**Who it is for**
- Public water utilities that test water meters. They buy under one framework tender, about 200 units a year.
- Staff lift meters on and off wet test benches all day. They need help beside them, without a fence.

**What it is**
- A seven-axis collaborative robot arm with a sensor head and a two-jaw gripper, on a pedestal cabinet.

**Work**
- Payload 12 kg, gripper included, centred up to 150 mm ahead of the tool plate.
- Gripper pointing down at bench height (850 mm), up to 1,200 mm from the arm's vertical axis.
- Quarter turn with full load, arm stretched, in 1.5 s when nobody is near.
- Meters come in carriers up to 5 kg, with a grip rib 20 mm wide.
- It sees the carriers, takes spoken commands and answers. Its state shows from all sides.
- Two shifts a day, ten years.

**Size and mass**
- Cabinet at most 1,350 × 450 mm. Behind it is a 500 mm aisle for the supply cable.
- Arm at most 60 kg; complete unit at most 280 kg (goods lift).
- Concrete floor, which may be drilled.

**Must fit**
- Tool plate ISO 9409-1-50-7-M6; 8-pin M8 plugs to IEC 61076-2-104; 3 mm air tube, three lines.
- Separate control box: 48 V DC, 25 A breaker.

**Safety and environment**
- ISO 10218-1 and ISO/TS 15066.
- Arm IP65. No loose lines between foot and tool.
- Holds its load when power fails.

**Service**
- The tender asks for repair on site: a joint drive must come out without cutting lines or breaking glued joints.

**Maker**
- A robot builder with a machining and sheet-metal shop. It has no stamping press or dies, and a few fitters who work at benches.

## Design

**What the load asks of each joint**

The worst static case is the arm stretched level. I budget 10 kg for the upper arm, 5.5 for the elbow, 6.5 for the forearm and 2.5 for the head. About the shoulder that gives 12 × 1.67 + 10 × 0.38 + 5.5 × 0.70 + 6.5 × 1.10 + 2.5 × 1.42 = 38 kg m, or 380 N m. About the elbow, or about the upper arm's own axis with the elbow bent square, it is 12 × 0.97 + 2.5 × 0.72 + 6.5 × 0.40 = 16 kg m, or 157 N m. The wrist sees 12 × 0.27 × 9.81 = 32 N m.

**Link lengths**

The arm's foot stands 825 mm above the floor and the shoulder axis 438 mm higher, at 1,263 mm. With the gripper down, the fingertips are 276 mm below the wrist axis, so at the bench the wrist is 137 mm below the shoulder. Links totalling 1,210 mm would just reach 1,200 mm, but with a straight elbow and no freedom left. Two links of 700 mm reach 1,393 mm there, and at 1,200 mm the elbow is still bent by about 60°.

**Forks at shoulder and elbow**

The alternative is to hang each link on one side of its joint. The upper arm would then sit about 140 mm beside the shoulder's middle. With the forearm turned sideways, one output bearing would take 157 N m of tilt plus about 50 N m from that offset. In a fork, a second bearing lies 142 mm from the first, and 157 N m becomes a pair of 1.1 kN radial forces. The price is a shoulder 276 mm wide over its covers, and four openings to seal. The wrist carries little, so the head hangs on one side of a swept forearm.

**Seven drives in four sizes**

Each joint has a strain wave gear, a frameless motor, a crossed roller bearing and a spring-applied brake, all round a hollow shaft. The gear's average torque picks the size. Size 32 offers 281 N m, too little for the shoulder's 380, so the second axis gets size 40 at 160:1, with 586 N m. The first, whose bearing takes the same 380 N m as tilt, gets the same drive. The motor gives 4.5 × 160 × 0.75 = 540 N m, and I rate the axis at 450. Axes three and four get size 32 at 120:1: 2.3 × 120 × 0.75 = 207 N m, rated 205 against 157. Axes five and six get size 25 at 100:1, rated 49 against 32. The last axis gets size 20 at 80:1, rated 27 N m, which allows the load's centre to lie 230 mm beside the axis.

In an emergency stop the size 40 gear may pass 1,530 N m. Four 6 mm dowels on a 122 mm circle take it: 6.3 kN each, or 150 MPa on 7 mm of aluminium.

The three axes that roll a link pass its bending through an output flange. At the first axis this is 15.5 mm thick, with eight M8 screws on a 78 mm circle. At the drive's peak of 650 N m the worst screw sees 4 × 650 / (8 × 0.078) = 4.2 kN. The flange's rim has 24 radial screws, 16 of them hidden by a spring-steel band.

**Swing time and power failure**

Stretched and loaded, the arm has about 90 kg m² about its vertical axis, some 35 of it from the motor's rotor and wave generator behind the 160:1 gear. At 350 N m it gains 3.9 rad/s² and reaches 120°/s in 0.54 s. A quarter turn takes 1.3 s and about 1 kW at the peak, of the 1.2 kW that 48 V × 25 A gives to all axes.

The brakes close by springs. At the joints they hold 5.5 × 160 = 880 N m, 3 × 120 = 360 N m and 0.8 × 100 = 80 N m, each more than twice the load. Gate drivers and brakes have supply rails of their own, so a motor that runs on cannot keep a brake open.

**How the pieces are made at 200 a year**

The upper arm milled from solid would start as a 47 kg block. The seven links are therefore sand cast in A356, with one core each and outer walls of mostly 5 to 6.5 mm, then machined at the seats. Stress is low in the upper arm's neck: it sees about 240 N m on 52,000 mm³, or 5 MPa, against some 60 MPa that heat-treated A356 stands in fatigue. The fork cheeks beside their openings are still to be calculated.

Drive housings, output flanges and hubs are turned from aluminium bar, shafts and cable tubes from 42CrMo4. The link covers are moulded in PC-ABS; those on the forks have tapered screw wells, and the forearm's snaps on. The hood is sintered from PA12, so its undercuts need no tool. Brackets and cabinet panels are laser-cut sheet, bent or rolled where needed.

**Lines through the joints, and water**

Power, data, three hoses and a coaxial camera line run through cable tubes with bores of 23, 20 and 13 mm. Power and data are tied near the axis at the board's end and beside the bore at the output of every joint, so they mostly twist and hardly bend. Hoses and camera line have fewer ties: both pass the fifth axis untied, beside edge guards, and the hoses the sixth as well.

Lip seals close the output bearings, and a light axial seal closes each driven gap. Covers lie on 1.5 mm foam squeezed to 1 mm, and membranes shut the sound openings. Nine light rings show the arm's state.

**Head and tool end**

The hood holds a stereo camera, four microphones and a loudspeaker. The tool barrel has two M8 sockets on its side, one in the middle of the tool plate, and three air ports. The bought servo gripper opens to 24 mm. At 140 N and a friction of 0.4 it holds 112 N against a carrier's 49 N.

**A pedestal that must be anchored**

The feet stand 140 mm from the cabinet's middle line. The loaded unit of about 250 kg resists tipping with 250 × 9.81 × 0.14 = 343 N m, less than the arm's static 380. Feet 200 mm out, near the depth limit, would give 490 N m, still below the drive's peak of 650. So each of six feet has an ear for an M12 anchor, set from inside the cabinet. The anchor rows are 280 mm apart: 650 / 0.28 = 2.3 kN for a row with the arm level, and more in a hard stop with the arm upright. That pull has to be worked out before the anchors are chosen. The riser is screwed into a 25 mm steel worktop, which gives its M12 screws 24 mm of thread.

**Building and repair**

Each drive is built on the bench and then screwed into its link. The shoulder and elbow bodies slide between their cheeks, and hubs are pushed in from outside. To remove a drive, the fitter takes off the driven link or the hubs, then the flange or disc and the light ring, which sits on sealant that does not set. At the elbow the idle side's ring lifts off too, with its light strip. Hoses and camera line part at couplings under the covers, power and data at plugs.

**Check against the brief**

- Payload 12 kg: met on joint torque, 380 of 450 N m at the worst joint. Bearings and castings are to be tested under overload, and the motors' heat in the sealed joints is to be measured.
- Bench reach: met, 1,393 mm against 1,200.
- Quarter turn: missed as yet. The drives take 1.3 s by calculation; that leaves 0.2 s for settling, which is to be tested. The supply does not allow all axes full torque at full speed together. Stretched, the load then moves at 2.1 × 1.67 = 3.5 m/s, and nothing yet senses whether somebody is near. Safety laser scanners on the stand must release this speed, and without them the arm may not run so fast; their places and field have to be worked out.
- Carriers: missed as yet, since friction alone holds them. The 24 mm opening passes the 20 mm rib with only 2 mm a side. Finding the rib that closely, and grip on wet ribs, are to be tested. A slipping carrier could hurt a foot, so the fingers must also hold the rib by its shape, and stand further apart, since lips would use up those 2 mm; how far the rib's form allows that has to be worked out.
- Seeing the carriers: to be tested. The camera looks out of the head's side, tilted 13° away from the tool, so the arm must turn its head to look and cannot watch the grip.
- Speech and visible state: provided; hearing beside running benches is to be tested.
- Two shifts for ten years: to be tested. Hoses and camera line twist more at full travel than ordinary lines are rated for. This is the main price of hiding them. Both are torsion-rated types, changed at an interval that a twist test sets; each change costs a stop with joints opened. Power and data twist at least as tightly, and go through the same test. Gears and bearings were picked by torque, not by hours; their life has to be worked out from the carriers' cycle.
- Cabinet: met, 1,190 × 400 mm of 1,350 × 450. The cable stands about 380 mm behind it, inside the 500 mm aisle.
- Mass: met, 53 of 60 kg for the arm and about 239 of 280 kg in all; the stand's share is an estimate.
- Tool plate, plugs and air: met, with seven M6 threads and a 6 mm pin hole on a 50 mm circle, 8-pin M8 sockets and three ports for 3 mm tube.
- 48 V and 25 A: not shown in full. The swing alone takes 1,000 / 48 = 21 A, and what the other axes draw to hold the arm must be added.
- IP65: to be tested, and the gripper's own rating must be confirmed.
- No loose lines: met, as all run inside and the gripper's lead passes through the tool plate.
- Holding at power failure: met, with at least twice the static load while the load is centred on the last axis. The gripper's gearbox locks itself.
- ISO 10218-1 and ISO/TS 15066: missed as yet. There are no joint torque sensors, so contact must be sensed from motor current and encoders. The gripper can close with 190 N, where ISO/TS 15066 allows 140 N on fingers: its force must be capped, and there must be a way to free a finger from its self-locking gearbox. The arm's travel limits are in software only, so they are safety-rated: two channels check both encoders, and either cuts the torque through the safety relay. Beyond 180°, both encoders would read after a restart as if at the other end, and the next turn could tear the lines. The first, third, fifth and last axes therefore end at 135° each way, 45° short of that. The third overruns most. From 150°/s, with 20 kg m² and 157 N m of load driving it on, it turns 8° in the 50 ms that I allow until its brake bites, and 26° more against 360 − 157 = 203 N m. That makes 34°; the stops are to be tested. This holds while the load is centred on the last axis. With the load's centre 230 mm beside it, that axis's brake has only 0.4 × 80 − 27 = 5 N m left to stop at least 12 × 0.23² = 0.63 kg m², and from 360°/s it would overrun by more than 140°. Such a load may be turned there only at a lower speed, which has to be worked out.
- Repair on site: to be tested. The light strip on the elbow's idle side lies behind a metal ring, and no hand reaches the other end of its lead, at the board. So that ring is bonded only to its light ring, and both sit on sealant that does not set. The way from board to strip takes 29 of the lead's 42 mm, so ring and strip lift off by 13 mm, and the strip is unplugged there. The ring's tightness is to be tested.

The model below still lacks the scanners, the gripper fingers' hold by shape and a way to free a person's caught finger. It is not released without them.

design.py (build123d, millimetres) builds the pieces and their assembly, and ends with product, the parts list, where each made piece names the folder of its shop programs. Part 1 of 5:

FILE: design.py
"""Seven-axis collaborative arm with sensor head and two-jaw gripper, on a pedestal cabinet."""

import math
from bisect import bisect
from collections import defaultdict
from dataclasses import dataclass, replace
from functools import cache
from itertools import accumulate
from types import SimpleNamespace

from build123d import *


# ---------------------------------------------------------------- axes
# In each link X runs along the link, and Y along the axis that it bends about.
POSE = {"A1": 0, "A2": 35.5, "A3": 2.5, "A4": -113.5, "A5": 0, "A6": 56, "A7": 0}
TRAVEL = {"A1": 135, "A2": 120, "A3": 135, "A4": 150, "A5": 135, "A6": 145, "A7": 135}  # the rolling axes must not overrun 180 in a stop
SHOULDER_HEIGHT, UPPER_ARM, FOREARM, TOOL_FACE = 438, 700, 700, 120

# The mouths of the links, where the drives go in; each plane's normal points out, toward the output.
A1_MOUTH, A2_MOUTH, A3_MOUTH, A4_MOUTH, A5_MOUTH, A6_MOUTH, A7_MOUTH = 190, 74, 153, 64, 118, 73, 36
A1_AT = Plane((0, 0, A1_MOUTH), (1, 0, 0), (0, 0, 1))
A2_AT = Plane((0, -A2_MOUTH, 0), (1, 0, 0), (0, -1, 0))
A3_AT = Plane((A3_MOUTH, 0, 0), (0, -1, 0), (-1, 0, 0))
A4_AT = Plane((0, -A4_MOUTH, 0), (1, 0, 0), (0, -1, 0))
A5_AT = Plane((A5_MOUTH, 0, 0), (0, 1, 0), (-1, 0, 0))
A6_AT = Plane((FOREARM, A6_MOUTH, 0), (1, 0, 0), (0, -1, 0))
A7_AT = Plane((A7_MOUTH, 0, 0), (0, -1, 0), (1, 0, 0))
A2_IDLE = Plane((0, A2_MOUTH, 0), (1, 0, 0), (0, 1, 0))
A4_IDLE = Plane((0, A4_MOUTH, 0), (1, 0, 0), (0, 1, 0))
A1_IN_FORK = Plane((A1_MOUTH - SHOULDER_HEIGHT, 0, 0), (0, -1, 0), (1, 0, 0))
A4_IN_ARM, A4_IDLE_IN_ARM = (Plane(Pos(UPPER_ARM, 0, 0) * p.location) for p in (A4_AT, A4_IDLE))
A6_IN_HEAD = Plane(Pos(-FOREARM, 0, 0) * A6_AT.location)

# ---------------------------------------------------------------- standard parts and fits
PITCH = {2.5: 0.45, 3: 0.5, 4: 0.7, 5: 0.8, 6: 1, 8: 1.25, 10: 1.5, 12: 1.75, 16: 2}
CLEARANCE = {2.5: 2.9, 3: 3.4, 4: 4.5, 5: 5.5, 6: 6.6, 8: 9, 10: 11, 12: 13.5, 16: 17.5}
CAP_HEAD = {2.5: (4.5, 2), 3: (5.5, 2.5), 4: (7, 3), 5: (8.5, 4), 6: (10, 5), 8: (13, 6), 10: (16, 8), 12: (18, 10)}  # ISO 4762: head, key
SUNK_HEAD, SUNK = 2.24, 0.3  # ISO 10642: head over thread; and how far it lies under a curved face
COUNTERBORE = {3: 6, 4: 7.5, 5: 9, 6: 11, 8: 14, 10: 18}
SLIP, BOND, PRESS, RUN, MILLED_SLIP = 0.04, 0.08, 0.02, 0.1, 0.14  # on the diameter, taken off or added to the shaft
LEAD_IN = 0.4
# Cap screws are class 12.9 and countersunk ones 10.9; each goes in with thread locker, which also seals its hole.
# Spigots, hub flanges, barrel, sockets, foot and the hood's seam get a bead of flange sealant, which is not drawn


# ---------------------------------------------------------------- drives
@dataclass(frozen=True)
class Board:
    """A round drive board. Sockets: radius and angle about the joint's axis."""
    name: str
    d: float
    bore: float
    circle: float
    screw: float
    notch: float
    sockets: tuple
    bridge: tuple  # the cable bridge over it: its tongue's face and its back from the axis, and the knees of its arms from the middle


LARGE_BOARD = Board("large", 92, 24, 83, 3, 35, (("in", 27, 142), ("out", 27, 38), ("motor", 25.5, 270), ("brake", 30, 184), ("light", 34, 0), ("spare", 38, 345),
                                                 ("data in", 32, 107), ("data out", 32, 73)), (3.5, 16, 20))
SMALL_BOARD = Board("small", 67, 14, 60, 2.5, 27, (("in", 22.5, 143), ("out", 22.5, 37), ("motor", 21.5, 270), ("brake", 22, 182), ("light", 27, 5), ("spare", 23.5, 342),
                                                   ("data in", 28, 112), ("data out", 28, 68)), (2.5, 14, 14))
BOARD_THICKNESS, STANDOFF_START, MOTOR_LEAD, BRAKE_LEAD = 1.6, 90, 270, 180


@dataclass(frozen=True)
class Size:
    """One size of joint. Z runs out of the link's mouth. Screw circles are (thread, count, diameter)."""
    name: str
    skin: float  # the link's diameter at its light ring
    light: float  # the light ring's width
    band: tuple  # the output flange's rim: width, wall, radial screw, the wall of the spigot in it
    face: float  # the output bearing's face
    roller: tuple  # crossed roller bearing: bore, race, outside, width, the web over the cup, how far the inner ring stands out
    gear: tuple  # catalogue size, ratio, ring diameter, ring width, cup diameter, length, boss thickness
    limits: tuple  # of the gear: kind of cup, N m on average, repeated and in an emergency stop
    seal: tuple  # between wave generator and cable tube: bore, outside, width
    motor: tuple  # stator diameter, bore, length, rotor length, N m
    ball: tuple  # shaft bearing: name, bore, outside, width
    brake: tuple  # diameter, length, N m
    housing: tuple  # diameter behind the flange, wall under the gear, flange under the gear, bearing plate
    tube: tuple  # cable tube: bore, outside, the seat of the encoder ring
    dowel: float  # clocks the drive in its link, and what sits on its output
    mount: tuple
    output: tuple
    cup: tuple
    ring: tuple
    plate: tuple
    lead: tuple  # motor leads: radius, hole, wire, amps at the rated torque
    board: Board
    rating: tuple  # rated N m (the gear passes 75%), peak N m, degrees a second
    grams: tuple  # stator, rotor, brake
    sunk: float = 0  # how much deeper the whole drive lies in its link
    band_angles: tuple = (-10, 10)  # of the radial screws in each quarter
    counterbore: float = 0  # in the output flange, so that its screws go one diameter or more into the bearing
    ring_dowels: int = 0  # they take the circular spline's torque in an emergency stop

    band_start = property(lambda s: s.light + 0.5)
    band_end = property(lambda s: s.band_start + s.band[0])
    band_floor = property(lambda s: s.band_start + 3)
    band_d = property(lambda s: s.skin - 2 * BAND_COVER * bool(s.sunk))
    band_sink = property(lambda s: round(SUNK_HEAD * s.band[2] + 2 * SUNK, 2))
    spigot = property(lambda s: s.skin - 2 * s.band[1])
    spigot_bore = property(lambda s: s.spigot - 2 * s.band[3])
    flange_top = property(lambda s: s.band_floor + s.sunk)
    top = property(lambda s: s.face - s.roller[5])  # of the output bearing's outer ring, at its seal
    rim = property(lambda s: s.light - 5)  # the same, at its screws
    back = property(lambda s: s.top - s.roller[3])  # the output bearing's back
    cup_at = property(lambda s: s.face - s.roller[4])  # where the flexspline is screwed on
    clamp = property(lambda s: max(s.gear[6], s.cup[0] - 3))  # the thickness of the cable tube's flange
    seat = property(lambda s: s.cup_at - s.gear[5])  # under the circular spline
    nose = property(lambda s: s.seat + round(0.45 * s.gear[3]))  # of the motor shaft
    floor = property(lambda s: s.seat - s.housing[1])  # of the motor's room
    shoulder = property(lambda s: s.seat - s.housing[2])  # where the housing bears on its link
    link_seat = property(lambda s: s.shoulder - s.sunk)  # the same, from the link's mouth
    seat_end = property(lambda s: s.link_seat - 2 * s.mount[0] - 4)
    end = property(lambda s: s.floor - s.motor[2] - 2.5)  # of the housing
    rear_ball = property(lambda s: s.end + 1 + WAVE_SPRING)  # the shaft's shoulder at its rear bearing
    plate_end = property(lambda s: s.end - s.housing[3])
    brake_end = property(lambda s: s.plate_end - s.brake[1])
    board_at = property(lambda s: s.brake_end - 5)
    board_top = property(lambda s: s.board_at - BOARD_THICKNESS)  # the side with the sockets
    rotor_at = property(lambda s: s.floor - 1 - (s.motor[2] - s.motor[3]) / 2)


# Shoulder and elbow have long cups, which reach up through their output bearings. The wrist gets the torque of the long cups 20 and 17
# from short cups of the next size.
SIZE_40 = Size("40", skin=180, light=5, band=(18, 8, 5, 8), face=13, roller=(36, 126, 160, 18, 8, 13), gear=(40, 160, 135, 17, 102, 51, 4),
               limits=("long", 586, 841, 1530), seal=(28, 35, 4), motor=(114, 82, 36, 22, 4.5), ball=("61807", 35, 47, 7), brake=(74, 15, 5.5),
               housing=(130, 9, 15, 7), tube=(23, 27, 25), dowel=6, mount=(6, 12, 147), output=(8, 8, 78), cup=(8, 12, 54), ring=(5, 12, 122),
               plate=(4, 4, 122), lead=(50, 10, "AWG12 PTFE", 21), board=LARGE_BOARD, rating=(450, 650, 120), grams=(640, 260, 430), ring_dowels=4)
SIZE_32 = Size("32", skin=134, light=5, band=(18, 8, 5, 8), face=11, roller=(30, 100, 126, 15, 7, 11), gear=(32, 120, 110, 14, 82, 42, 3),
               limits=("long", 281, 459, 892), seal=(24, 32, 4), motor=(85, 60, 30, 19, 2.3), ball=("61806", 30, 42, 7), brake=(68, 12, 3),
               housing=(99, 9, 13, 7), tube=(20, 23, 22), dowel=5, mount=(4, 12, 117), output=(6, 8, 58), cup=(6, 12, 44), ring=(4, 12, 100),
               plate=(3, 4, 92), lead=(39, 8, "AWG16 PTFE", 12), board=LARGE_BOARD, rating=(205, 350, 150), grams=(400, 130, 280), ring_dowels=4)
SIZE_20 = Size("20", skin=112, light=5, band=(13, 5.5, 3, 5.5), face=3.5, roller=(20, 76, 103, 13, 9, 1), gear=(25, 100, 85, 7, 64, 17, 2),
               limits=("short", 75, 110, 184), seal=(16, 22, 3), motor=(68, 47, 18, 10, 0.7), ball=("61704", 20, 27, 4), brake=(52, 10, 0.8),
               housing=(80, 6, 6, 4), tube=(13, 15.4, 14.6), dowel=4, mount=(4, 8, 94), output=(4, 8, 62), cup=(4, 12, 33), ring=(3, 12, 75),
               plate=(2.5, 4, 74), lead=(30, 6, "AWG20 PTFE", 4), board=SMALL_BOARD, rating=(49, 82, 200), grams=(170, 50, 130))
SIZE_17 = Size("17", skin=92, light=12, band=(7, 5, 4, 5), face=8, roller=(20, 60, 85, 10, 11, 1), gear=(20, 80, 70, 7, 51, 14, 2),
               limits=("short", 33, 51, 89), seal=(16, 22, 3), motor=(50, 35, 22, 14, 0.5), ball=("61704", 20, 27, 4), brake=(40, 10, 0.4),
               housing=(68, 10, 10, 4), tube=(13, 15.4, 14.6), dowel=3, mount=(3, 8, 78), output=(4, 8, 46), cup=(3, 8, 27), ring=(3, 8, 62),
               plate=(2.5, 4, 60), lead=(23, 5.5, "AWG22 PTFE", 4), board=SMALL_BOARD, rating=(27, 43, 360), grams=(115, 35, 80))
SIZES = (SIZE_40, SIZE_32, SIZE_20, SIZE_17)
# At A1, A3 and A5 the output flange carries the arm's bending moment: the drive lies deeper to make room for a thick one, and its rim
# has a full ring of screws under a cover that shows four pairs.
FULL_RING = (-38, -24, -10, 10, 24, 38)
ROLL_40 = replace(SIZE_40, sunk=20, band_angles=FULL_RING, counterbore=4.5)
ROLL_32 = replace(SIZE_32, sunk=18, band_angles=FULL_RING, counterbore=2)
ROLL_20 = replace(SIZE_20, sunk=8, band_angles=FULL_RING, band=(15, 5.5, 4, 7))
ROLLS = (ROLL_40, ROLL_32, ROLL_20)
BAND_COVER, BAND_GRIP, BAND_SLIT, BAND_SCREWS = 0.3, 0.08, (45, 0.3), {3: 10, 4: 12, 5: 16}
LIGHT_WALL, LIGHT_LIP, BRAKE_EAR, STANDOFF_STUD = 3, 1.5, 3, 7
LIGHT_FIT = 0.08  # a light ring's lip is larger than its recess by this
SEAL_REBATE, SEAL_LIP = (2.2, 2), 0.25  # in a light ring: width and depth; how far the seal's lip is bent back by the band
LED_STRIP, LED_TAB = (1.1, 4.2), 1  # thickness and width; the thickness of its tab
WAVE_SPRING, WAVE_SPRING_FREE = 1.5, 1.9  # fitted and free height
BRAKE_SPLINE, BRAKE_COLLAR = (1.5, 4.6), 3.5  # from and to, behind the bearing plate; the hub over its bore
ARM_BREAKER, WRIST_FUSE = 25, 12  # amps: in the control box; on the board of A4, before the thinner wires
POWER_PINS = [*4 * ["+48V"], "LOGIC", "GATES", *4 * ["GND"], "BRAKES"]  # of each board's power sockets


@dataclass(frozen=True)
class Hub:
    """A hub that is pushed through a fork's cheek from outside"""
    seat: float  # of its flange, from the body's mouth
    flange: tuple  # diameter, thickness
    neck: float
    bore: float
    screws: tuple
    pilot: float = 0  # idle side: the bearing's bore
    bearing: tuple = ()  # idle side: name, outside, width, the boss round it and how far that stands out
    seal: float = 0  # idle side: the outside of the shaft seal before the bearing

    bearing_at = property(lambda h: h.bearing[4] - IDLE_SEAL - h.bearing[2])
    from_inside = property(lambda h: h.seal < h.bearing[1])  # its seat is bored through the drive's, and the bearing goes in that way


SHOULDER_DRIVE_HUB = Hub(26, (130, 5), 104, 93, (6, 12, 117))
SHOULDER_IDLE_HUB = Hub(26, (130, 5), 104, 93, (5, 4, 117), 100, ("61820", 125, 13, 140, 13), 125)
ELBOW_DRIVE_HUB = Hub(23, (100, 4), 78, 70, (5, 8, 89))
ELBOW_IDLE_HUB = Hub(23, (73, 4), 54, 43, (4, 4, 64), 50, ("61810", 65, 7, 82, 11), 62)
DISC_SEAT, HUB_FLOOR, IDLE_FLOAT = 2, 8, 1  # the step that a cheek disc sits on; the idle bearing floats on its hub
IDLE_SEAL, DISC_CORD, DISC_GROOVE = 3, 1.5, (1.15, 2)  # the seal's width; a cheek disc's O-ring, and its groove's depth and width
BRACKET, BRACKET_SHEET, BRACKET_SCREW = (11, 8, 14), 1, 6.5  # foot, width, height
TIE_MOUNT, TIE_PILLAR, LINER, LINER_PROUD = 4, 50, 0.25, 1  # the liner stands out of the board by the last
BRIDGE_SHEET, BRIDGE_ARM, BRIDGE_TONGUE = 1.5, 7, (8, 7.5)  # the tongue's width, and how far it hangs under the bridge
EDGE_GUARD = 10, 3, 1  # length, depth of its groove, wall
BRIDGE_SPACER, LONG_BRIDGE_SPACER = 10, 30  # the long one where the link has room for a longer twist
SPREADER, SPREADER_BORE, SPREADER_NOTCH = [(24, -20), (24, -42), (9, -48)], 56, 34  # the corners of one side; the notch passes the motor's leads
SPREADER_SHELF, SPREADER_CORNER, SPREADER_SCREWS, SPREADER_HEADS = 2.4, 3.5, [(-16, -40), (16, -40)], 4
GAP_PAD, PAD_GAP = 2.5, 2.2  # free and fitted thickness
PLUG_CLIP, PLUG_CLIP_AT, INLINE_PLUG = (10, 1.2, 7), (0, -23.5), (19, 7)  # length, wall, pedestal; on a joint's output; a Micro-Fit 2x6 housing
COUPLING, COUPLING_WIDTH, HOSE_PITCH = (22, 38, 7), 17, 5  # the block: from, to, thickness
COAX_COUPLING, COAX_MIDDLE, COAX_AXIS, COAX_TIES = (6, 8), 48, 10, 27  # the adapter's length and width; its place; its height; to each tie bar

# ---------------------------------------------------------------- skins
# Rows: x, y from, y to, half height, fullness on the -y and the +y side (2 is an ellipse), taper toward +y
FORK_ROWS = [(A1_MOUTH + ROLL_40.band_end - SHOULDER_HEIGHT, -90, 90, 90, 2, 2, 0), (-200, -97, 97, 90, 2.05, 2.05, 0),
             (-160, -114, 114, 90, 2.5, 2.5, 0), (-120, -131, 131, 90, 3.3, 3.3, 0), (-75, -140, 140, 91, 4.2, 4.2, 0),
             (-30, -142, 142, 91, 4.7, 4.7, 0), (0, -142, 142, 91, 4.7, 4.7, 0)]
UPPER_ARM_ROWS = [(A3_MOUTH, -67, 67, 67, 2, 2, 0), (230, -67, 67, 67, 2, 2, 0), (320, -64, 64, 62, 2, 2, 0),
                  (400, -62, 62, 57, 2.1, 2.1, 0), (460, -71, 71, 56, 2.3, 2.3, 0), (530, -99, 99, 56, 3, 3, 0.04),
                  (600, -125, 125, 59, 4, 4, 0.11), (665, -129, 129, 62, 4.7, 4.7, 0.15), (UPPER_ARM, -129, 129, 62, 4.7, 4.7, 0.15)]
FOREARM_ROWS = [(A5_MOUTH, -56, 56, 56, 2, 2, 0), (190, -56, 56, 56, 2, 2, 0), (280, -53, 58, 53, 2, 2, 0),
                (350, -42, 72, 50, 2.1, 2, 0), (420, -15, 101, 48, 2.3, 1.85, 0), (480, 18, 134, 49, 2.6, 1.75, 0),
                (540, 51, 159, 54, 3.2, 1.8, 0), (600, 70, 170, 58, 4.2, 1.9, 0), (665, 75, 172, 59, 6, 2, 0),
                (FOREARM, 75, 172, 59, 6, 2, 0)]
SHOULDER_NECK_ROWS = [(20, -72, 72, 84, 3, 3, 0), (60, -72, 72, 81, 2.6, 2.6, 0), (88, -71, 71, 73, 2.2, 2.2, 0),
                      (108, -68, 68, 69, 2.05, 2.05, 0), (A3_MOUTH - ROLL_32.band_end, -67, 67, 67, 2, 2, 0)]
ELBOW_NECK_ROWS = [(10, -61, 58, 61, 2.6, 2.3, 0.1), (55, -60, 58, 60, 2.3, 2.2, 0.05), (78, -57, 57, 57, 2.05, 2.05, 0.01),
                   (A5_MOUTH - ROLL_20.band_end, -56, 56, 56, 2, 2, 0)]
HEAD_ROWS = [(-155, -19, 17, 18, 2, 2, 0), (-152, -28, 25, 27, 2.1, 2.1, 0), (-143, -35, 32, 34, 2.2, 2.2, 0),
             (-120, -42, 38, 40, 2.4, 2.4, 0), (-80, -51, 45, 49, 2.5, 2.5, 0), (-30, -56, 50, 55, 2.4, 2.7, 0),
             (10, -55, 51, 55, 2.3, 2.7, 0), (64, -50, 51, 50, 2.05, 2.2, 0)]
# The head's boss flares from the band of A6 into the skin; here x runs along A6 from its mouth, and y along the head
HEAD_BOSS_ROWS = [(SIZE_20.band_end, -56, 56, 56, 2, 2, 0), (26, -59, 56.3, 56, 1.92, 2.03, 0), (34, -66, 56.6, 55.8, 1.8, 2.15, 0),
                  (44, -74, 56.6, 55.2, 1.8, 2.35, 0), (55, -77, 55, 54.2, 1.9, 2.4, 0), (66, -70, 48, 51, 2, 2.3, 0)]
# Radius, and place along the axis
BASE_OUTLINE = [(126, 0), (124, 35), (117, 70), (103, 103), (94, 135), (91, 162), (90, A1_MOUTH)]
SHOULDER_OUTLINE = [(90, 0), (92, -A2_MOUTH), (90, -2 * A2_MOUTH)]
ELBOW_OUTLINE = [(67, 0), (70, -49), (56, -2 * A4_MOUTH)]
WALL, HEAD_WALL, DECK, COVER_WALL, SPIGOT_FLANGE, SCALLOP = 5.5, 5, 6, 2.5, 7, 20


@dataclass(frozen=True)
class Fork:
    """A fork. Lengths count back from its axis."""
    axis: float
    half: float  # of the gap between the cheeks, which stay as cast and clear the bands by 2.5
    straight: float  # where the cheeks turn into the saddle
    saddle: float
    scoop: float  # where the saddle runs out, at this height
    height: float
    fullness: float
    seam: float  # of the covers
    facet: float  # the covers' flat face
    cheek: float  # the cheeks' inner wall


SHOULDER_FORK = Fork(0, half=89.5, straight=84, saddle=138, scoop=186, height=90, fullness=0.55, seam=120, facet=138, cheek=12.5)
ELBOW_FORK = Fork(UPPER_ARM, half=77.5, straight=66, saddle=150, scoop=255, height=57, fullness=0.3, seam=108, facet=126, cheek=11.5)

# Openings under the covers, as two circles (x, radius); and the covers' screws (x, to each side)
SHOULDER_HATCH = ((0, 66.5), (-78, 42)), ((41, 58.5), (-88, 54))
ELBOW_DRIVE_HATCH = ((UPPER_ARM, 51.5), (615, 32)), ((733, 46), (612, 43))
ELBOW_IDLE_HATCH = ((UPPER_ARM, 37.5), (615, 26)), ((724, 34), (612, 34))
WRIST_HATCH = ((FOREARM, 46), (552, 27)), ((519, 0), (570, 39), (635, 46), (FOREARM, 51), (FOREARM + 51, 0))  # snap studs
SNAP_SOCKET, SNAP_NECK, SNAP_BALL = (6, 3), (2.4, 6.2), 3.2  # diameter and height
PRY_NOTCH = (612, 8, 1.5, 55.3)  # x, length, height, its floor from the middle
WRIST_SEAM, WRIST_COVER_TIP = 132, 497.5
WRIST_FACET = [(380, 92), (440, 109), (490, 132), (560, 156), (640, 163)]
FACET_CROWN = 4  # the flat falls away by this much at 70 to each side, as draft
COVER_SCREW_SEAT, COVER_LAND = 2.5, 1
GASKET, GASKET_GAP, SPACER_D = 1.5, 1, 5  # closed-cell foam, squeezed by a third until the cover seats on its spacers

# ---------------------------------------------------------------- head
HOOD_SEAM = [(-80, 70), (-80, 15), (-18, -70)]
HOOD_CORNER, SEAM_GROOVE = 25, 0.8  # the seam's radius; the groove along it
HEAD_EDGE = [(61, 70), (33, -70)]
HEAD_FACET, CROWN_SEAM, PANEL_DEPTH = 54, -141, 1.3
SPEAKER_PANEL = [(-135, -18), (-135, 18), (-88, 26), (-88, -26)]  # x, z
CAMERA_WINDOW = [(-130, -18), (-130, 14), (-84, 20), (-76, -26)]
SPEAKER_AT, MICROPHONES_AT = -112, -134
CAMERA_AT, CAMERA_TILT, LENSES = (-106, -2.5, 34), 13, [(-9, 0), (9, 0)]  # the middle of its face, which leans as the hood does
COVER_GLASS, LENS_GASKET, LENS_GAP, GLASS_LEDGE, LENS_HOLE = (38, 18, 1.1), 1.5, 1, 1.2, 13
SOUND_SLOT, SPEAKER_HOLES = (-146, 32, 3.5), (1.5, 2.6)  # x, length, width; diameter, pitch
HOOD_SCREW = (-57, 44.5, 49)
HOOD_TAB, HOOD_INSERT, SPEAKER_VENT, MICROPHONE_VENT, MEMBRANE = 5, (4, 4), 34, 48, 0.3
CARRIER_SCREWS, CARRIER_SHELF = [(31, -19), (31, 19)], 24  # y, z
CAMERA, SPEAKER, MICROPHONES = (42, 42, 23), (28, 6), (42, 4)

# ---------------------------------------------------------------- tool end; Z from the A7 mouth
FACE_AT = TOOL_FACE - A7_MOUTH
BARREL_END, BARREL_BORE, BARREL_WEB, BARREL_EDGE = FACE_AT - 7, 62, 5, 8
BARREL_SCREWS, BARREL_SCREW_SEAT = (4, 6, 74), 43
FLANGE_D, FLANGE_RECESS, FLANGE_CIRCLE, FLANGE_PIN, FLANGE_THICKNESS = 63, 31.5, 50, 6, 11  # ISO 9409-1-50-7-M6
FLANGE_SCREWS, FLANGE_DOWEL = (4, 4, 44), (4, 157.5)  # the dowel's diameter and angle
SOCKET_AT, SOCKET_FLAT, SOCKET_RECESS, SOCKET_SPOT, SOCKET_ANGLES = 52, 42, 11, 16, (180, 120)  # the recess's floor; its walls lean at 45 degrees
LAMP_HOLES, AIR_ANGLES, AIR_STEM = (10, 13, 16), (48, 60, 72), 26
TOOL_BOARD_D, TOOL_BOARD_BORE, TOOL_BOARD_STANDOFF = 59, 17, 16
TOOL_BOARD_SCREWS = [(26, angle) for angle in (0, 135, 225)]  # between the output's screws
TOOL_BOARD_SOCKETS = (("in", 22, 275), ("side 1", 20, 180), ("side 2", 16, 125), ("middle", 22, 25), ("data in", 22, 308))
ADAPTER_D, ADAPTER_LENGTH = 75, 24
GRIPPER_HEAD, GRIPPER_BODY = 22, (72, 44, 56)
GRIPPER_GROOVE, GRIPPER_PANELS, GRIPPER_GUIDE = 12, ((36, 40, 13), (58, 34, 10)), 7  # panels: z, width, height
GRIPPER_POCKET = (27, 21)  # for its socket and the slack of its lead
GRIPPER_SCREWS = [(x, y) for x in (-11, 11) for y in (-29, 29)]
JAW, JAW_AT, JAW_STROKE = (12, 18, 12), 22, 12
FINGER, FINGER_RELIEF, PAD = (10, 20, 54), 5, (2, 20, 22)

# ---------------------------------------------------------------- base
BASE_SCREWS, BASE_SCREW_SEAT, BASE_GROOVE, BASE_FOOT, BASE_OPENING = (10, 4, 220), 26, 22, 10, 180
BASE_DOWELS = [(-111, 0), (111, 0)]
SOCKET_PAD = Plane((0, 128, 48), (1, 0, 0), (0, 1, 0))
BASE_SOCKET, BASE_WINDOW = (98, 46, 30), (56, 28)
BASE_SOCKET_SCREWS = [(x, y) for x in (-41, 41) for y in (-16, 16)]
PLUG_HOOD, PLUG_GLAND, CABLE_D = (90, 44, 70), (36, 62), 24
PLUG_ARCHES = (24, (34, 22, 14))  # the middle and the radii of the sunk arches in the hood's faces
SOCKET_LEVER, LEVER_SHEET = [(18, 5), (30, 5), (54, 30), (54, 42), (18, 46)], 2  # x, z

# ---------------------------------------------------------------- stand
CABINET, CABINET_MIDDLE, CABINET_CORNER = (1190, 400, 700), 335, 65
WORKTOP, OVERHANG, SKIRT, PANEL, SILL_TOP, SEAM = 25, 3, 85, 2, 240, 1.5
DECK_PLATE, LEG, LEG_WALL = 6, 60, 3
LEGS = [(x, y) for x in (-480, -190, 480) for y in (-140, 140)]  # a levelling foot stands under each
FOOT_PLATE, FOOT_PAD, FOOT_NUT = (80, 8), 15, 14.8
WORKTOP_SCREWS = [(x, y) for x in (-360, -270, 60, 360) for y in (-125, 125)]
DECK_WINDOWS = [(-335, 200), (10, 290), (300, 250)]  # x, length
VENT, VENT_AT, VENT_HOLE, VENT_PITCH = (475, 110), (262, 165), 10, 17
RETURN, MAGNET, DOOR_STOP, DOOR_GAP = 24, (12, 3), 20, 3
# The stretched arm with its load would tip a cabinet that stood free. Each foot has an ear for an anchor, which is drilled and set
# from inside the cabinet, through a hole in its floor.
ANCHOR, ANCHOR_EAR, ANCHOR_ACCESS = 12, 70, 45
RISER_HEIGHT, RISER_TUBE, RISER_WALL, RISER_PLATE, RISER_FOOT = 125, 140, 6, (275, 15), (160, 6)
RISER_SCREWS = [(x, y) for x in (-44, 44) for y in (-44, 44)]


# ================================================================ sculpted bodies
def arch(x, y0, y1, height, n0, n1, taper):
    """The upper half of a link's section."""
    middle, half, fine = (y0 + y1) / 2, (y1 - y0) / 2, []
    for k in range(401):
        c, s = math.cos(k * math.pi / 400), math.sin(k * math.pi / 400) * (k < 400)
        n = n1 if c > 0 else n0
        reach = (abs(c) ** n + s ** n) ** (-1 / n)
        fine.append(Vector(x, middle + half * c * reach, height * s * reach * (1 - taper * c * reach)))
    run = [0, *accumulate((b - a).length for a, b in zip(fine, fine[1:]))]
    step = run[-1] / 14
    spots = [(bisect(run, step * k) - 1, step * k) for k in range(1, 14)]
    points = [fine[i] + (fine[i + 1] - fine[i]) * ((s - run[i]) / (run[i + 1] - run[i])) for i, s in spots]
    return Edge.make_spline([fine[0], *points, fine[-1]], [Vector(0, 0, step), Vector(0, 0, -step)], parameters=list(range(15)), scale=False)


def even(rows, count):
    """Rows at even steps, on curves that pass through the given ones and never overshoot them."""
    steps = [math.hypot(b[0] - a[0], max(abs(v - u) for u, v in zip(a[1:4], b[1:4]))) for a, b in zip(rows, rows[1:])]
    rates = [[(v - u) / h for u, v in zip(a, b)] for a, b, h in zip(rows, rows[1:], steps)]
    slopes = [rates[0], *([2 * p * q / (p + q) if p * q > 0 else 0 for p, q in zip(a, b)] for a, b in zip(rates, rates[1:])), rates[-1]]
    out = []
    for i in range(count):
        s, k = i * sum(steps) / (count - 1), 0
        while k < len(steps) - 1 and s > steps[k]:
            s, k = s - steps[k], k + 1
        t, h = s / steps[k], steps[k]
        out.append([(1 + 2 * t) * (1 - t) ** 2 * a + t * (1 - t) ** 2 * h * p + t * t * (3 - 2 * t) * b + t * t * (t - 1) * h * q
                    for a, b, p, q in zip(rows[k], rows[k + 1], slopes[k], slopes[k + 1])])
    return out


def inset(rows, wall):
    """The rows of the room behind a wall."""
    out = []
    for k, row in enumerate(rows):
        a, b = rows[max(k - 1, 0)], rows[min(k + 1, len(rows) - 1)]
        y0, y1, z = (wall * math.hypot(1, (b[i] - a[i]) / (b[0] - a[0])) for i in (1, 2, 3))
        out.append((row[0], row[1] + y0, row[2] - y1, row[3] - z, *row[4:]))
    return out


def body(rows, wall=0, barrel=False, count=16):
    """A smooth solid along X through the rows. With barrel, the last section is swung about Y to close the end."""
    arches = [arch(*row) for row in even(inset(rows, wall), count)]
    solid = Solid.make_loft([Wire([a, a.mirror(Plane.XY)]) for a in arches])
    if not barrel:
        return solid
    end = Face.revolve(arches[-1], 180, Axis((rows[-1][0], 0, 0), (0, 1, 0)))
    return Solid(Shell([*solid.faces().sort_by(Axis.X)[:-1], end])).fix()


def fork_gap(fork, cheek=0, floor=0):
    """The saddle-shaped room between a fork's cheeks; wider by cheek and deeper by floor for the inside of its wall."""
    outlines = []
    for level in range(-3, 4):
        z = level * 0.42 * fork.height
        flare = (z / fork.height) ** 2
        half = fork.half + cheek + 0.04 * (math.hypot(z, 30) - 30)  # draft
        bottom = fork.axis - fork.saddle - floor - (fork.scoop - fork.saddle) * flare * (1 + 1.6 * floor / fork.height)
        knee, top = fork.axis - fork.straight, fork.axis + 110
        bend = Edge.make_bezier((knee, half, z), (knee + (bottom - knee) * fork.fullness, half, z), (bottom, half * fork.fullness, z), (bottom, 0, z))
        side = [*(Vector(top + (knee - top) * k / 10, half, z) for k in range(10)), *(bend @ (k / 10) for k in range(11))]
        points = [*side, *(Vector(p.X, -p.Y, z) for p in side[-2::-1])]
        outlines.append(Wire([Edge.make_spline(points, parameters=list(range(len(points)))), Edge.make_line(points[-1], points[0])]))
    return Solid.make_loft(outlines)


def spun(outline, wall=0, plane=Plane.XY):
    """A solid of revolution about the plane's normal, inside a smooth outline."""
    points = [Vector(wall - r, 0, z) for r, z in outline]
    corners = [points[-1], Vector(0, 0, points[-1].Z), Vector(0, 0, points[0].Z), points[0]]
    curve = Edge.make_three_point_arc(*points) if len(points) == 3 else Edge.make_spline(points)
    section = Face(Wire([curve, *(Edge.make_line(a, b) for a, b in zip(corners, corners[1:]))]))
    return Solid.revolve(section, 360, Axis.Z).moved(plane.location)


def prism(corners, reach=200):
    """An outline in XY, drawn out to both sides."""
    return Solid.extrude(Face(Wire.make_polygon([(x, y, -reach) for x, y in corners])), (0, 0, 2 * reach))


def slab(y0, y1, x0=-400, x1=900, reach=200):
    return prism([(x0, y0), (x1, y0), (x1, y1), (x0, y1)], reach)


def block(xs, ys, zs):
    """A box between two values of x, of y and of z."""
    low, high = ([pick(v) for v in (xs, ys, zs)] for pick in (min, max))
    return Solid.make_box(*(b - a for a, b in zip(low, high)), Plane(tuple(low)))


def drum(d, z0, z1, plane=Plane.XY):
    """A cylinder on the plane's normal."""
    return Solid.make_cylinder(d / 2, abs(z1 - z0), plane.offset(min(z0, z1)))


def hatch(circles, y0, y1):
    """The egg-shaped opening under a cover."""
    (xa, ra), (xb, rb) = circles
    s = (ra - rb) / (xa - xb)
    c = math.sqrt(1 - s * s)
    a, b = ([Vector(x - r * s, y0, way * r * c) for way in (1, -1)] for x, r in circles)
    rim = Wire([Edge.make_three_point_arc(a[0], (xa + ra, y0, 0), a[1]), Edge.make_line(a[1], b[1]),
                Edge.make_three_point_arc(b[1], (xb - rb, y0, 0), b[0]), Edge.make_line(b[0], a[0])])
    return Solid.extrude(Face(rim), (0, y1 - y0, 0))


# ================================================================ turned sections and holes
def profile(*corners):
    """The half section of a turned piece, in XZ. Corners are (diameter, z), or (diameter, z, chamfer)."""
    sharp, points = [Vector(c[0] / 2, 0, c[1]) for c in corners], []
    for k, (corner, at) in enumerate(zip(corners, sharp)):
        beside = (sharp[k - 1], sharp[(k + 1) % len(sharp)])
        points += [at + (p - at).normalized() * corner[2] for p in beside] if len(corner) > 2 else [at]
    return Face(Wire.make_polygon(points))


def ring(bore, d, z0, z1, edge=0):
    """The half section of a plain ring."""
    broken = (edge,) if edge else ()
    return profile((bore, z0, *broken), (d, z0, *broken), (d, z1, *broken), (bore, z1, *broken))


def polar(r, angle):
    return r * math.cos(math.radians(angle)), r * math.sin(math.radians(angle))


def circle(screws, start=None):
    """The places of a screw circle; the first lies half a step from X unless start says otherwise."""
    _, count, d = screws
    return [polar(d / 2, (180 / count if start is None else start) + 360 * k / count) for k in range(count)]


@dataclass
class Holes:
    """Like holes that go down from a plane. A blind thread is drilled three pitches deeper, and a blind reamed hole 1 deeper."""
    plane: Plane
    spots: list
    d: float
    depth: float
    kind: str = "through"  # or flat, reamed, blind reamed, tapped, blind tapped
    countersink: float = 0

    def solids(self):
        mouth = [(self.countersink, 0), (self.d, (self.d - self.countersink) / 2)] if self.countersink else [(self.d, 0)]
        steps = [(self.d, -self.depth)]
        if self.kind == "blind tapped":
            core = self.d - PITCH[self.d]
            steps += [(core, -self.depth), (core, -self.depth - 3 * PITCH[self.d])]
        if self.kind == "blind reamed":
            steps += [(self.d - 0.1, -self.depth), (self.d - 0.1, -self.depth - 1)]
        hole = Solid.revolve(profile((0, 0), *mouth, *steps, (0, steps[-1][1])), 360, Axis.Z)
        return [hole.moved(place) for place in self.places()]

    def places(self, lift=0):
        return [self.plane.location * Pos(x, y, lift) for x, y in self.spots]

    def threads(self):
        return [{"male": False, "d": self.d, "pitch": PITCH[self.d], "from": list(a.position), "to": list(b.position)}
                for a, b in zip(self.places(), self.places(-self.depth))]


def drill(*patterns):
    """Cuts holes into the piece that is being built."""
    for holes in patterns:
        add(holes.solids(), mode=Mode.SUBTRACT)


def down_from(z, plane=Plane.XY):
    return plane.offset(z)


def up_from(z, plane=Plane.XY):
    return Plane(plane.location * Pos(0, 0, z) * Rot(180, 0, 0))


def mirrored(spots):
    """The same places, as a plane that looks the other way counts them."""
    return [(x, -y) for x, y in spots]


def facing(angle, r, z, plane=Plane.XY):
    """A plane that looks away from the axis."""
    return Plane(plane.location * Plane((*polar(r, angle), z), (*polar(1, angle + 90), 0), (*polar(1, angle), 0)).location)


# ================================================================ the drives' made pieces
def mount_holes(s, top, depth):
    """For the long screws that hold a drive in its link, and on X for the light's lead."""
    return Holes(down_from(top), [*circle(s.mount), (s.mount[2] / 2, 0)], CLEARANCE[s.mount[0]], depth)


def keeper_spots(s):
    """Two short screws keep bearing and housing together on the bench."""
    return circle((0, 2, s.mount[2]), 90)


def dowel_hole(plane, screws, d, depth, kind="reamed"):
    """On a screw circle, at -X."""
    return Holes(plane, [(-screws[2] / 2, 0)], d, depth, kind)


def ring_dowel_holes(s):
    """Between the circular spline's screws."""
    return [Holes(down_from(s.seat), circle((0, s.ring_dowels, s.ring[2]), 0), s.dowel, s.dowel + 1, "blind reamed")] if s.ring_dowels else []


def drive_housing_holes(s):
    return [mount_holes(s, s.back, s.back - s.shoulder),
            Holes(down_from(s.seat), circle(s.ring), s.ring[0], 2 * s.ring[0], "blind tapped"),
            Holes(up_from(s.end), circle(s.plate), s.plate[0], 2 * s.plate[0] + 2, "blind tapped"),
            Holes(down_from(s.back), keeper_spots(s), s.mount[0], 2 * s.mount[0] + 3, "blind tapped"),
            dowel_hole(up_from(s.shoulder), s.mount, s.dowel, s.dowel + 1, "blind reamed"), *ring_dowel_holes(s)]


def make_drive_housing(s):
    outside, tail = s.roller[2], s.housing[0] - RUN
    ball, lip = s.ball[2] + SLIP, s.floor + s.ball[3]
    with BuildPart() as housing:
        revolve(profile((s.gear[2], s.back, LEAD_IN), (outside, s.back), (outside, s.shoulder, LEAD_IN), (tail, s.shoulder), (tail, s.end, LEAD_IN),
                        (s.motor[0], s.end, LEAD_IN), (s.motor[0], s.floor - 1), (s.motor[0] - 2, s.floor - 1), (s.motor[0] - 2, s.floor),
                        (ball, s.floor, LEAD_IN), (ball, lip), (ball - 2, lip), (ball - 2, s.seat - 1),
                        (s.gear[4] + 3, s.seat - 1), (s.gear[4] + 3, s.seat), (s.gear[2], s.seat)))
        drill(*drive_housing_holes(s))
    return housing.part


def standoff_spots(board):
    return circle((board.screw, 3, board.circle), STANDOFF_START)


def bearing_plate_holes(s):
    top, depth = up_from(s.plate_end), s.housing[3] + 1
    return [Holes(top, circle(s.plate), CLEARANCE[s.plate[0]], depth),
            Holes(top, mirrored([polar(s.lead[0], MOTOR_LEAD)]), s.lead[1], depth),
            Holes(top, mirrored(standoff_spots(s.board)), s.board.screw, depth, "tapped"),
            *[Holes(top, mirrored(SPREADER_SCREWS), 3, depth, "tapped")] * (s.board is LARGE_BOARD)]


def make_bearing_plate(s):
    """The rear bearing slides in it, against a wave spring."""
    pilot, ball, lip = s.motor[0] - SLIP, s.ball[2] + SLIP, s.rear_ball - s.ball[3] - WAVE_SPRING
    with BuildPart() as plate:
        revolve(profile((ball, s.rear_ball, LEAD_IN), (s.ball[2] + 5, s.rear_ball), (s.ball[2] + 5, s.end + 1), (pilot, s.end + 1, 0.3), (pilot, s.end),
                        (s.housing[0] - 0.5, s.end), (s.housing[0] - 0.5, s.plate_end, LEAD_IN), (ball - 4, s.plate_end), (ball - 4, lip), (ball, lip)))
        drill(*bearing_plate_holes(s))
    return plate.part


def make_motor_shaft(s):
    """Journals k5; the seats of wave generator and brake hub are tight by more than twice IT6."""
    tight = 2 * PRESS if s.ball[1] > 20 else 1.5 * PRESS
    bore, journal, seat, hub = s.seal[0], s.ball[1] + PRESS / 2, s.ball[1] - 1 + tight, s.ball[1] + 2 - BOND
    nose, rear, tail = s.nose, s.plate_end - BRAKE_SPLINE[0], s.brake_end + 3
    with BuildPart() as shaft:
        revolve(profile((bore, nose), (seat, nose, LEAD_IN), (seat, s.seat), (journal, s.seat), (journal, s.floor), (hub, s.floor),
                        (hub, s.rotor_at + 2), (hub + 4, s.rotor_at + 2), (hub + 4, s.rotor_at), (hub, s.rotor_at),
                        (hub, s.rear_ball), (journal, s.rear_ball), (journal, rear), (seat, rear), (seat, tail, LEAD_IN), (bore, tail)))
    return shaft.part


def cable_tube_holes(s):
    return [Holes(down_from(s.cup_at - s.gear[6]), circle(s.cup, 0), CLEARANCE[s.cup[0]], s.clamp)]


def make_cable_tube(s):
    """Its flange clamps the flexspline. The inner seal runs on its ground land, and the output encoder's ring is pressed on its far end."""
    bore, d, seat = s.tube[0], s.tube[1], s.tube[2] + 1.5 * PRESS
    pilot, flange, z, land = s.roller[0] - SLIP, s.cup[2] + CAP_HEAD[s.cup[0]][0] + 1, s.cup_at - s.gear[6], s.seal[0]
    with BuildPart() as tube:
        revolve(profile((bore, s.face - 2.5, 0.5), (pilot, s.face - 2.5, LEAD_IN), (pilot, z), (flange, z), (flange, z - s.clamp), (land, z - s.clamp),
                        (land, s.nose + 1.2), (d, s.nose + 0.3), (d, s.brake_end + 2), (seat, s.brake_end + 2), (seat, s.brake_end - 3, 0.3), (bore, s.brake_end - 3)))
        drill(*cable_tube_holes(s))
    return tube.part


def band_planes(s, r, plane=Plane.XY):
    """The radial screws; plane is the link's mouth."""
    return [facing(quarter + side, r, (s.band_floor + s.band_end) / 2, plane) for quarter in range(0, 360, 90) for side in s.band_angles]


def output_holes(s, top, depth):
    return Holes(down_from(top), circle(s.output), CLEARANCE[s.output[0]], depth)


def band_heads(s):
    """For each radial screw, how much higher it stands to fill a hole of the band's cover."""
    return [BAND_COVER + SUNK if s.sunk and side in Size.band_angles else 0 for _ in range(4) for side in s.band_angles]


def band_holes(s):
    screw = s.band[2]
    return [Holes(plane, [(0, 0)], screw + 0.2, s.band[1] + 0.5, countersink=round(s.band_sink - 2 * rise, 2))
            for plane, rise in zip(band_planes(s, s.band_d / 2, down_from(s.sunk)), band_heads(s))]


def bracket_hole(s, top, depth):
    """For the cable bracket, which stands beside the bore; in the middle of the axis's travel it faces the tongue of the cable bridge."""
    return Holes(down_from(top), [polar(s.tube[0] / 2 + 2 + BRACKET_SCREW, STANDOFF_START)], 3, depth, "tapped")


def flange_holes(s, top):
    """In the piece that sits on an output bearing: its screws, the bracket's and the dowel."""
    seat, heads = top - s.counterbore, Holes(down_from(top), circle(s.output), COUNTERBORE[s.output[0]], s.counterbore, "flat")
    return [*[heads] * bool(s.counterbore), output_holes(s, seat, seat - s.face), bracket_hole(s, top, top - s.face),
            dowel_hole(down_from(top), s.output, s.dowel, top - s.face)]


def make_cable_bracket():
    """The wires are tied to its upright, so that they twist inside the cable tube."""
    foot, width, height = BRACKET
    with BuildPart() as bracket:
        with BuildSketch(Plane.XZ):
            with Locations((foot, height)):
                RectangleRounded(2 * foot, 2 * height, 2 * BRACKET_SHEET)
                RectangleRounded(2 * (foot - BRACKET_SHEET), 2 * (height - BRACKET_SHEET), BRACKET_SHEET, mode=Mode.SUBTRACT)
            Rectangle(foot, height, align=Align.MIN, mode=Mode.INTERSECT)
        extrude(amount=width / 2, both=True)
        drill(Holes(down_from(BRACKET_SHEET), [(BRACKET_SCREW, 0)], CLEARANCE[3], BRACKET_SHEET))
    return bracket.part


def output_pilot(s):
    """The corners of the spigot that centres a piece in the output bearing."""
    return (s.tube[0] + 2, s.face - 2, 0.8), (s.roller[0] - SLIP, s.face - 2, LEAD_IN), (s.roller[0] - SLIP, s.face)


def make_output_flange(s):
    """Its rim is the metal band beside the light ring. It reaches into the link's mouth as far as the light's strip and lead let it."""
    start, floor, end = (z + s.sunk for z in (s.band_start, s.band_floor, s.band_end))
    inside, over_tab = s.skin - 2 * (LIGHT_WALL + LED_STRIP[0]) - 1.2, max(s.rim + LED_TAB + 1 + s.sunk, s.face)
    hub = [(s.mount[2] - 9, s.face, LEAD_IN), (s.mount[2] - 9, over_tab, 1.5)] if s.sunk else []
    with BuildPart() as flange:
        revolve(profile(*output_pilot(s), *hub, (inside, over_tab, LEAD_IN), (inside, start, 0.6), (s.band_d, start, 0.3), (s.band_d, end, 0.3),
                        (s.spigot, end, 0.8), (s.spigot, floor, 0.6), (s.tube[0] + 2, floor, 2)))
        drill(*flange_holes(s, floor), *band_holes(s))
    return flange.part


def make_band_cover(s):
    """A spring strip that is rolled tighter than the band and clasps it. The heads of the four pairs in view stand in its holes, and keep it from creeping."""
    with BuildPart() as strip:
        revolve(ring(s.band_d - BAND_GRIP, s.skin - BAND_GRIP, s.band_start, s.band_end))
        with BuildSketch(*band_planes(replace(s, band_angles=Size.band_angles), s.skin / 2)):
            Circle(s.band_sink / 2)
        extrude(amount=-2, mode=Mode.SUBTRACT)
        angle, slit = BAND_SLIT
        add(block((0, s.skin), (-slit / 2, slit / 2), (0, s.band_end)).rotate(Axis.Z, angle), mode=Mode.SUBTRACT)
    return strip.part


def make_light_ring(s):
    """The rebate in its end holds the joint's gap seal, or the tongue of an idle ring. Its lip is a push fit in the link, on sealant that
    doesn't set, so ring, strip and seal lift off as one before a drive is drawn."""
    bore, lip = s.skin - 2 * LIGHT_WALL, s.skin - LIGHT_WALL + LIGHT_FIT
    rebate, floor = bore + 2 * SEAL_REBATE[0], s.light - SEAL_REBATE[1]
    with BuildPart() as light:
        revolve(profile((bore, -LIGHT_LIP), (lip, -LIGHT_LIP, 0.3), (lip, 0), (s.skin, 0), (s.skin, s.light),
                        (rebate, s.light), (rebate, floor), (bore, floor)))
    return light.part


def make_cheek_disc(s):
    """The metal band on a fork's drive side. It is pushed over an O-ring on the output bearing, and pulls off by hand to bare the drive's screws."""
    bore, web = s.roller[1] - DISC_SEAT + BOND, s.band_start + 4.5
    with BuildPart() as disc:
        revolve(profile((bore, s.band_start, 0.6), (s.skin, s.band_start, 0.3), (s.skin, s.face, 0.3), (s.skin - 8, s.face), (s.skin - 8, web), (bore, web)))
    return disc.part


def make_idle_ring(s, hub):
    """The metal band on a fork's idle side. Its tongue is bonded into the light ring all round, which seals that side.
    On its boss it sits on sealant that doesn't set, so it lifts off with light ring and strip."""
    (boss, width), bore, tip = hub.bearing[3:], s.skin - 2 * LIGHT_WALL + 0.2, s.light - SEAL_REBATE[1] + 0.2
    tongue = s.skin - 2 * (LIGHT_WALL - SEAL_REBATE[0]) - 2 * BOND
    with BuildPart() as band:
        revolve(profile((bore, tip), (tongue, tip, 0.3), (tongue, s.light), (s.skin, s.light, 0.3), (s.skin, width, 0.3), (boss, width),
                        (boss, width - 3, LEAD_IN), (bore, width - 3)))
    return band.part


def hub_holes(hub, s=None):
    top = down_from(hub.seat + hub.flange[1])
    flange = Holes(top, circle(hub.screws), CLEARANCE[hub.screws[0]], hub.flange[1])
    return [flange, dowel_hole(top, hub.screws, hub.screws[0], hub.flange[1]), *flange_holes(s, s.face + HUB_FLOOR)] if s else [flange]


def hub_corners(hub, step):
    top = hub.seat + hub.flange[1]
    return (hub.neck - MILLED_SLIP, step, LEAD_IN), (hub.neck - MILLED_SLIP, hub.seat), (hub.flange[0], hub.seat), (hub.flange[0], top, 0.5), (hub.bore, top, 2)


def make_drive_hub(s, hub):
    floor = s.face + HUB_FLOOR
    with BuildPart() as drive_hub:
        revolve(profile(*output_pilot(s), *hub_corners(hub, s.face), (hub.bore, floor, 0.6), (s.tube[0] + 2, floor, 3)))
        drill(*hub_holes(hub, s))
    return drive_hub.part


def make_idle_hub(hub):
    """The bearing's inner ring slides on it, so that only the drive side locates the joint along its axis.
    The seal runs on the same hard anodised land, which is turned smaller by what the coat adds."""
    start, step, pilot = hub.bearing_at, hub.bearing[4] + IDLE_FLOAT, hub.pilot - 2 * SLIP
    with BuildPart() as idle_hub:
        revolve(profile((hub.bore, start, 1), (pilot, start, 0.6), (pilot, step), *hub_corners(hub, step)))
        drill(*hub_holes(hub))
    return idle_hub.part


def bridge_outline(board, nose):
    """The corners of a cable bridge's plan, which ends toward the axis at y = nose."""
    (face, back, knee), (x, y), half = board.bridge, standoff_spots(board)[2], BRIDGE_ARM / 2
    side = [(BRIDGE_TONGUE[0] / 2, nose), (BRIDGE_TONGUE[0] / 2, -face - 3 * BRIDGE_SHEET), (knee + 2, y + half), (x + half, y + half),
            (x + half, y - half / 2), (x + half / 2, y - half), (knee, y - half), (knee / 2, -back)]
    return [*side, *((-x, y) for x, y in side[::-1])]

def make_cable_bridge(board):
    """Stands on two of the board's spacers. All lines are tied to its tongue, close to the joint's axis, so that they twist and hardly bend."""
    t, (width, drop), face = BRIDGE_SHEET, BRIDGE_TONGUE, board.bridge[0]
    with BuildPart() as bridge:
        with BuildSketch():
            Polygon(*bridge_outline(board, -face - 2 * t)[::-1], align=None)
            with Locations(*standoff_spots(board)[1:]):
                Circle(CLEARANCE[board.screw] / 2, mode=Mode.SUBTRACT)
        extrude(amount=-t)
        with BuildSketch(Plane.YZ):
            with Locations((-face - 2 * t, t)):
                Circle(2 * t)
                Circle(t, mode=Mode.SUBTRACT)
                Rectangle(2 * t, 2 * t, align=(Align.MIN, Align.MAX), mode=Mode.INTERSECT)
            with Locations((-face - t, t)):
                Rectangle(t, drop - t, align=Align.MIN)
        extrude(amount=width / 2, both=True)
    return bridge.part


def spreader_plan():
    with BuildSketch() as plan:
        Polygon(*[(-x, y) for x, y in SPREADER], *SPREADER[::-1], align=None)
        Circle(SPREADER_BORE / 2, mode=Mode.SUBTRACT)
        with Locations((0, -SPREADER_NOTCH)):
            RectangleRounded(2 * SPREADER[-1][0], 30, SPREADER_CORNER, align=(Align.CENTER, Align.MAX), mode=Mode.SUBTRACT)
    return plan.sketch


def spreader_holes(s):
    face = s.board_at + PAD_GAP
    return [Holes(up_from(face), mirrored(SPREADER_SCREWS), COUNTERBORE[3], SPREADER_HEADS, "flat"),
            Holes(up_from(face + SPREADER_HEADS), mirrored(SPREADER_SCREWS), CLEARANCE[3], s.plate_end - face - SPREADER_HEADS)]


def make_heat_spreader(s):
    """Its shelf lies between the brake and the six transistors, and its feet lead their heat into the bearing plate, through thermal paste."""
    face = s.board_at + PAD_GAP
    with BuildPart() as spreader:
        extrude(down_from(face) * spreader_plan(), s.plate_end - face, dir=(0, 0, 1))
        add(drum(s.brake[0] + 2, face + SPREADER_SHELF, s.plate_end), mode=Mode.SUBTRACT)
        drill(*spreader_holes(s))
    return spreader.part


def make_gap_pad():
    """Insulating silicone of 6 W/m K, drawn free; the transistors sink into it."""
    with BuildPart() as pad:
        extrude(spreader_plan(), GAP_PAD, dir=(0, 0, 1))
    return pad.part


def board_notches(board):
    """Angle and width of the notches that pass the motor's and the brake's leads; a board's Y is the joint's -Y."""
    return [(-MOTOR_LEAD, round(board.d / 6)), (-BRAKE_LEAD, 6)]


def make_drive_board(board):
    with BuildPart() as bare:
        with BuildSketch():
            Circle(board.d / 2)
            Circle(board.bore / 2, mode=Mode.SUBTRACT)
            for angle, width in board_notches(board):
                with PolarLocations(board.notch + 10, 1, angle):
                    RectangleRounded(20, width, 2, mode=Mode.SUBTRACT)
            with Locations(*mirrored(standoff_spots(board))):
                Circle(board.screw / 2 + 0.1, mode=Mode.SUBTRACT)
        extrude(amount=BOARD_THICKNESS)
    return bare.part


def make_elbow_board():
    """A large board with the wrist's fuse."""
    return make_drive_board(LARGE_BOARD)


# ================================================================ the drives' bought pieces
def make_roller_outer(s):
    race, outside, pilot, screw = *s.roller[1:3], s.gear[2] - SLIP, s.mount[0]
    boss = [(race + 10, s.top), (race + 10, s.rim)] if s.top > s.rim else []
    with BuildPart() as outer:
        revolve(profile((race + 8, s.top), *boss, (outside, s.rim), (outside, s.back), (pilot, s.back), (pilot, s.back - 2, LEAD_IN),
                        (pilot - 3, s.back - 2), (pilot - 3, s.back), (race + RUN, s.back), (race + RUN, s.top - 3), (race + 8, s.top - 3)))
        drill(mount_holes(s, s.rim, s.rim - s.back), Holes(down_from(s.rim), keeper_spots(s), CLEARANCE[screw], s.rim - s.back),
              Holes(down_from(s.rim), [*circle(s.mount), *keeper_spots(s)], COUNTERBORE[screw], screw, "flat"))
    return outer.part


def roller_inner_holes(s):
    web = s.roller[4]
    return [Holes(down_from(s.face), circle(s.output), s.output[0], web, "tapped"), Holes(up_from(s.cup_at), circle(s.cup, 0), s.cup[0], web, "tapped"),
            dowel_hole(down_from(s.face), s.output, s.dowel, s.dowel + 1, "flat")]


def make_roller_inner(s):
    """The gear's output: a ring round the cup's closed end, and a web over it."""
    (bore, race), pocket = s.roller[:2], s.gear[4] + 2
    hollow = [(pocket, s.cup_at), (pocket, s.back, 0.5)] if s.cup_at > s.back else []
    seat, (root, z), half = race - DISC_SEAT, disc_ring(s), DISC_GROOVE[1] / 2
    groove = [(seat, z - half), (root, z - half), (root, z + half), (seat, z + half)]
    step = [(race, s.band_start, 0.1), (seat, s.band_start), *groove, (seat, s.face, 0.5)] if s.face > s.band_start else [(race, s.face, 0.5)]
    with BuildPart() as inner:
        revolve(profile((bore, s.cup_at, 0.5), *hollow, (race, s.back, 0.5), *step, (bore, s.face, 0.5)))
        drill(*roller_inner_holes(s))
    return inner.part


def make_lip_seal(s):
    race, top = s.roller[1], s.top
    with BuildPart() as seal:
        revolve(profile((race + 8.25, top), (race + 8.25, top - 3, 0.3), (race + 6, top - 3), (race + 6, top - 1), (race + 3.5, top - 1),
                        (race + 1.5, top - 2.8), (race - 0.6, top - 2.2), (race + 2, top)))
    return seal.part


def make_idle_seal(hub):
    """Its lip points outward, and keeps water from the idle bearing and from the gap in which that floats."""
    bore, d, back = hub.pilot, hub.seal + 0.3, hub.bearing[4] - IDLE_SEAL
    with BuildPart() as seal:
        revolve(profile((d, back, 0.3), (d, back + IDLE_SEAL), (d - 2.4, back + IDLE_SEAL), (d - 2.4, back + 1.3), (bore + 3.5, back + 1.3),
                        (bore + 1.5, back + 2.9), (bore - 0.6, back + 2.3), (bore + 2, back + 0.4), (d - 2.4, back + 0.4), (d - 2.4, back)))
    return seal.part


def disc_ring(s):
    """The bore of a cheek disc's O-ring, and its place."""
    return s.roller[1] - DISC_SEAT - 2 * DISC_GROOVE[0], s.band_start + 2.5


def make_disc_ring(s):
    with BuildPart() as o_ring:
        Torus((disc_ring(s)[0] + DISC_CORD) / 2, DISC_CORD / 2)
    return o_ring.part


def make_inner_seal(s):
    """Turns with the wave generator, and keeps the gear's grease out of the hollow motor shaft."""
    (bore, d, width), z = s.seal, s.nose + 0.3
    with BuildPart() as seal:
        revolve(profile((bore + 1.6, z), (d + 0.25, z, 0.3), (d + 0.25, z + width), (d - 1.6, z + width), (d - 1.6, z + 1), (bore + 3, z + 1),
                        (bore + 1.4, z + width - 0.2), (bore - 0.6, z + width - 0.8)))
    return seal.part


def make_wave_spring(s):
    """Three waves, drawn free and standing on z = 0."""
    r, rise, sections = s.ball[2] / 2 - 0.15, WAVE_SPRING_FREE - 0.3, []
    for k in range(25):
        z = rise * (1 + math.cos(k * math.pi / 4)) / 2
        sections.append(Wire.make_polygon([(*polar(r - a, 15 * k), z + b) for a, b in ((0, 0), (1.7, 0), (1.7, 0.3), (0, 0.3))]))
    with BuildPart() as spring:
        add([Solid.make_loft(half, ruled=True) for half in (sections[:13], sections[12:])])
    return spring.part


def make_circular_spline(s):
    _, _, d, width, cup, _, _ = s.gear
    with BuildPart() as spline:
        revolve(ring(cup + 0.2, d - SLIP, s.seat, s.seat + width, 0.5))
        drill(Holes(down_from(s.seat + width), circle(s.ring), CLEARANCE[s.ring[0]], width),
              *(Holes(down_from(s.seat + width), holes.spots, holes.d, width) for holes in ring_dowel_holes(s)))
    return spline.part


def cup_boss(s):
    return s.cup[2] + CAP_HEAD[s.cup[0]][0] + 2


def make_flexspline(s):
    cup, boss, top = s.gear[4], cup_boss(s), s.cup_at
    z = top - s.gear[6]
    with BuildPart() as flexspline:
        revolve(profile((s.roller[0], top), (boss, top), (boss, z + 1), (cup, z + 1, 0.5), (cup, s.seat), (cup - 1.6, s.seat),
                        (cup - 1.6, z + 0.3), (boss, z + 0.3), (boss, z), (s.roller[0], z, 0.5)))
        drill(Holes(down_from(top), circle(s.cup, 0), CLEARANCE[s.cup[0]], s.gear[6]))
    return flexspline.part


def make_wave_generator(s):
    width, d, bore = s.gear[3], s.gear[4] - 1.6 - RUN, s.ball[1] - 1
    pocket, floor = s.seal[1], s.nose + 0.3
    with BuildPart() as cam:
        revolve(profile((bore, s.seat, 0.3), (d, s.seat, 0.5), (d, s.seat + width, 0.5), (0.8 * d, s.seat + width), (0.8 * d, s.seat + 0.4 * width),
                        (pocket + 4, s.seat + 0.4 * width), (pocket + 4, floor + s.seal[2]), (pocket, floor + s.seal[2], 0.3), (pocket, floor), (bore, floor)))
    return cam.part


def make_stator(s):
    d, bore, length = s.motor[:3]
    top, middle = s.floor - 1, (d + bore) / 4
    with BuildPart() as stator:
        revolve(profile((bore, top - 3), (d - 4, top - 3), (d - 4, top), (d - BOND, top, 0.5), (d - BOND, top - length + 3), (bore, top - length + 3)))
        with BuildSketch(down_from(top - 0.5)):
            with PolarLocations(middle - 0.7, 12):
                RectangleRounded((d - bore) / 2 - 3.4, bore * 0.23, 1.5)
        extrude(amount=0.5 - length)
    return stator.part
